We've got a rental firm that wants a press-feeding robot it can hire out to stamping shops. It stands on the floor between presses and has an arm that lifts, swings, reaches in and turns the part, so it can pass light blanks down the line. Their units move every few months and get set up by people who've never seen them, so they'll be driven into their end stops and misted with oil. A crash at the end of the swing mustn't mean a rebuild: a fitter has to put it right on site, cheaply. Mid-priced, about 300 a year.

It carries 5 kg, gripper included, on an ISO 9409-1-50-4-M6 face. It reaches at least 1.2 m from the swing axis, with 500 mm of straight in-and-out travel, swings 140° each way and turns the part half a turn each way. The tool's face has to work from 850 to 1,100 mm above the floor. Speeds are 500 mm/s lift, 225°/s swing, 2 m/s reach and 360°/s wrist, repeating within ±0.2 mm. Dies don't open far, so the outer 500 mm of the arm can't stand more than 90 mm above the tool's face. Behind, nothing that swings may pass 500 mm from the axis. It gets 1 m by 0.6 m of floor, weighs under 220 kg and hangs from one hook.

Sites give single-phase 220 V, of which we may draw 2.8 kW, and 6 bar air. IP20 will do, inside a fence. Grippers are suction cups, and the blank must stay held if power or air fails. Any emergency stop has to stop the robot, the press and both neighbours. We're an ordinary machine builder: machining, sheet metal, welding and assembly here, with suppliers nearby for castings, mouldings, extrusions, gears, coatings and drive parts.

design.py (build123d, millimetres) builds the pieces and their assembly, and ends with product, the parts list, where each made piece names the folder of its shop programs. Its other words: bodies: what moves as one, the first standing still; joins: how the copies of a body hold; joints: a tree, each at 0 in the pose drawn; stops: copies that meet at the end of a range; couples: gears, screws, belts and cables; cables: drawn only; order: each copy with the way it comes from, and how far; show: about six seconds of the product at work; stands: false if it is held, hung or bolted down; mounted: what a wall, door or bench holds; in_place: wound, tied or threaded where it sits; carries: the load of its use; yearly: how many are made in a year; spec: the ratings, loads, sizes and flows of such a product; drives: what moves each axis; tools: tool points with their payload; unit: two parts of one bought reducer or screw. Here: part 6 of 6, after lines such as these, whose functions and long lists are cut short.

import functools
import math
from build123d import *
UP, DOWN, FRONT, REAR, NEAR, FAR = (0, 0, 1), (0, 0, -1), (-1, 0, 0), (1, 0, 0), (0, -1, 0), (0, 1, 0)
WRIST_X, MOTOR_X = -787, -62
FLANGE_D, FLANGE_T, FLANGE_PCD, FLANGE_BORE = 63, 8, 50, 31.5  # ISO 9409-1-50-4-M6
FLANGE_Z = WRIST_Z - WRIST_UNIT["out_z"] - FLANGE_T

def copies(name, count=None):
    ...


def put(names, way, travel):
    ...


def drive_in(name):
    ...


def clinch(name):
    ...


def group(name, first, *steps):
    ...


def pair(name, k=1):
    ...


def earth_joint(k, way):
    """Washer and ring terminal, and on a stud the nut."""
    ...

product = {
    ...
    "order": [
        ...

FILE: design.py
        group("reach drive", ["Reach gearbox housing-1", "Reach gearbox output-1", "Reach gearbox input-1"], put("Reach pulley-1", NEAR, 40), *drive_in("Reach pulley set screw"), put(["Reach motor-1", "Reach rotor-1"], FAR, 40)),
        group("beam", "Beam-1", put(copies("Beam dowel", 2), DOWN, 20), put("Saddle-1", DOWN, 30), *drive_in("Beam screw"),
              put("Reach rail-1", NEAR, 60), put("Reach rail-2", FAR, 120), *drive_in("Reach rail screw"), put("@idler end", FRONT, 70), *drive_in("Idler housing screw"),
              put(copies("Reach block", 4)[:2], REAR, 240), put(copies("Reach block", 4)[2:], REAR, 160),
              put("Rail stop-1", NEAR, 30), *drive_in("Rail stop screw"), put(copies("Buffer bracket", 2), FAR, 40), *drive_in("Buffer bracket screw"), *drive_in("Sensor dog"),
              put("Drive housing-1", REAR, 30), *drive_in("Drive housing screw"), put("@reach drive", FAR, 60), *drive_in("Gearbox screw")),
        put("@beam", UP, 40), *drive_in("Saddle screw"),
        group("swing stop", "Stop finger-1", put("Swing buffer-1", NEAR, 10), put("Swing buffer-2", FAR, 10)), put("@swing stop", REAR, 120), *drive_in("Stop finger screw"),
        put("Belt clamp-1", UP, 40), {"put": ["Reach belt-1"], "in_place": "threaded"}, put("Belt block-1", UP, 30), *drive_in("Belt clamp screw"),
        group("stub", "Pulley stub-1", put(pair("Stub bearing"), NEAR, 20)), put("@stub", NEAR, 40), *drive_in("Stub screw"),
        put("Idler cover-1", FRONT, 20), *drive_in("Idler cover screw"), put("Drive cover-1", NEAR, 30), *drive_in("Drive cover screw"),
        group("near plate", "Side plate-1", put(copies("Reach nipple", 4)[:2], DOWN, 15)), group("far plate", "Side plate-2", put(copies("Reach nipple", 4)[2:], DOWN, 15)),
        put("@near plate", NEAR, 30), put("@far plate", FAR, 30), *drive_in("Side plate screw"), put("Arm seat-1", UP, 30), *drive_in("Arm seat screw"), *drive_in("Reach lock screw"),
        group("absorber", "Absorber holder-1", put("Shock absorber-1", FRONT, 140), put("Absorber nut-1", REAR, 90)), put("@absorber", FAR, 30), *drive_in("Holder screw"),
        put(copies("Arm dowel", 2), UP, 20), put("Reach sensor-1", UP, 30), put("Reach sensor nut-1", UP, 40), put("Chain tray-1", FAR, 80), *drive_in("Tray screw"),
        *earth_joint(8, DOWN), *earth_joint(9, UP), *drive_in("Beam earth screw"),
        group("outlets", "Outlet plate-1", put(["Vacuum outlet-1", "Tool socket-1"], FAR, 30), put(["Vacuum outlet nut-1", "Tool socket nut-1"], NEAR, 30)),
        group("wrist", ["Wrist reducer housing-1", "Wrist reducer output-1", "Wrist reducer input-1"], put("Wrist pulley-1", UP, 20), *drive_in("Wrist pulley screw"), put("Wrist seat-1", UP, 50)),
        group("wrist motor", ["Wrist motor-1", "Wrist rotor-1"], put("Wrist motor pulley-1", DOWN, 40), *drive_in("Wrist pulley set screw"), put("Wrist motor plate-1", DOWN, 40), *drive_in("Wrist motor screw")),
        group("arm", "Arm-1", put("@wrist motor", UP, 40), {"put": ["Wrist belt-1"], "in_place": "threaded"}, put("@wrist", DOWN, 50), put("Wrist ring-1", DOWN, 30), *drive_in("Wrist reducer screw"),
              put("Tool flange-1", DOWN, 20), *drive_in("Tool flange screw"), *drive_in("Wrist plate screw"), put("@outlets", FAR, 30), *drive_in("Outlet plate screw"),
              put("Arm cap-1", FRONT, 30), put("Arm cap-2", REAR, 30), *drive_in("Arm cap screw")),
        put("@arm", UP, 60), *drive_in("Arm screw"),
        group("box", "Box tray-1", *clinch("Box nut"), put(copies("Arm standoff", 4), DOWN, 20), put("Box grommet-1", FRONT, 20), put(["Slot grommet-1", "Sensor grommet-1", "Edge grommet-1"], UP, 20)),
        put("@box", UP, 30), *drive_in("Box floor screw"), *earth_joint(10, UP), *drive_in("Arm earth screw"), put("Vacuum unit-1", UP, 80), *drive_in("Ejector screw"), put("Arm board-1", UP, 80), *drive_in("Arm board screw"),
        {"put": ["Reach chain fixed run-1", "Reach chain moving run-1"], "in_place": "threaded"}, *drive_in("Reach chain fixed screw"), *drive_in("Reach chain moving screw"), put("Box cable clamp-1", UP, 30), put("Box cover-1", UP, 80), *drive_in("Box cover screw"),
    ],
    "show": [{"move": {"lift": 60, "swing": -50}, "seconds": 0.6}, {"move": {"reach": 560}, "seconds": 0.6}, {"move": {"lift": -90}, "seconds": 0.5}, {"move": {"lift": 180}, "seconds": 0.7},
             {"move": {"reach": 0}, "seconds": 0.6}, {"move": {"swing": 120, "wrist": -170}, "seconds": 1}, {"move": {"reach": 560}, "seconds": 0.6}, {"move": {"lift": -60}, "seconds": 0.6},
             {"move": {"lift": 60}, "seconds": 0.4}, {"move": {"lift": 0, "swing": 0, "reach": 0, "wrist": 0}, "seconds": 1}],
    "carries": [{"on": ["Tool flange-1"], "newtons": 50}],
    "stands": False,  # it is anchored to the floor, inside the press line's fence
    "mounted": ["Foot plate-1"],
    "spec": {"grams": 190000, "volts": 220, "watts": 2800, "ip": 20,
             "mates": [["Tool flange-1", f"PCD {FLANGE_PCD}"]],
             "loads": [{"on": "Tool flange-1", "newtons": 75, "way": DOWN, "at": [WRIST_X, 0, FLANGE_Z]}]},  # the payload while the lift speeds up at 5 m/s2
}
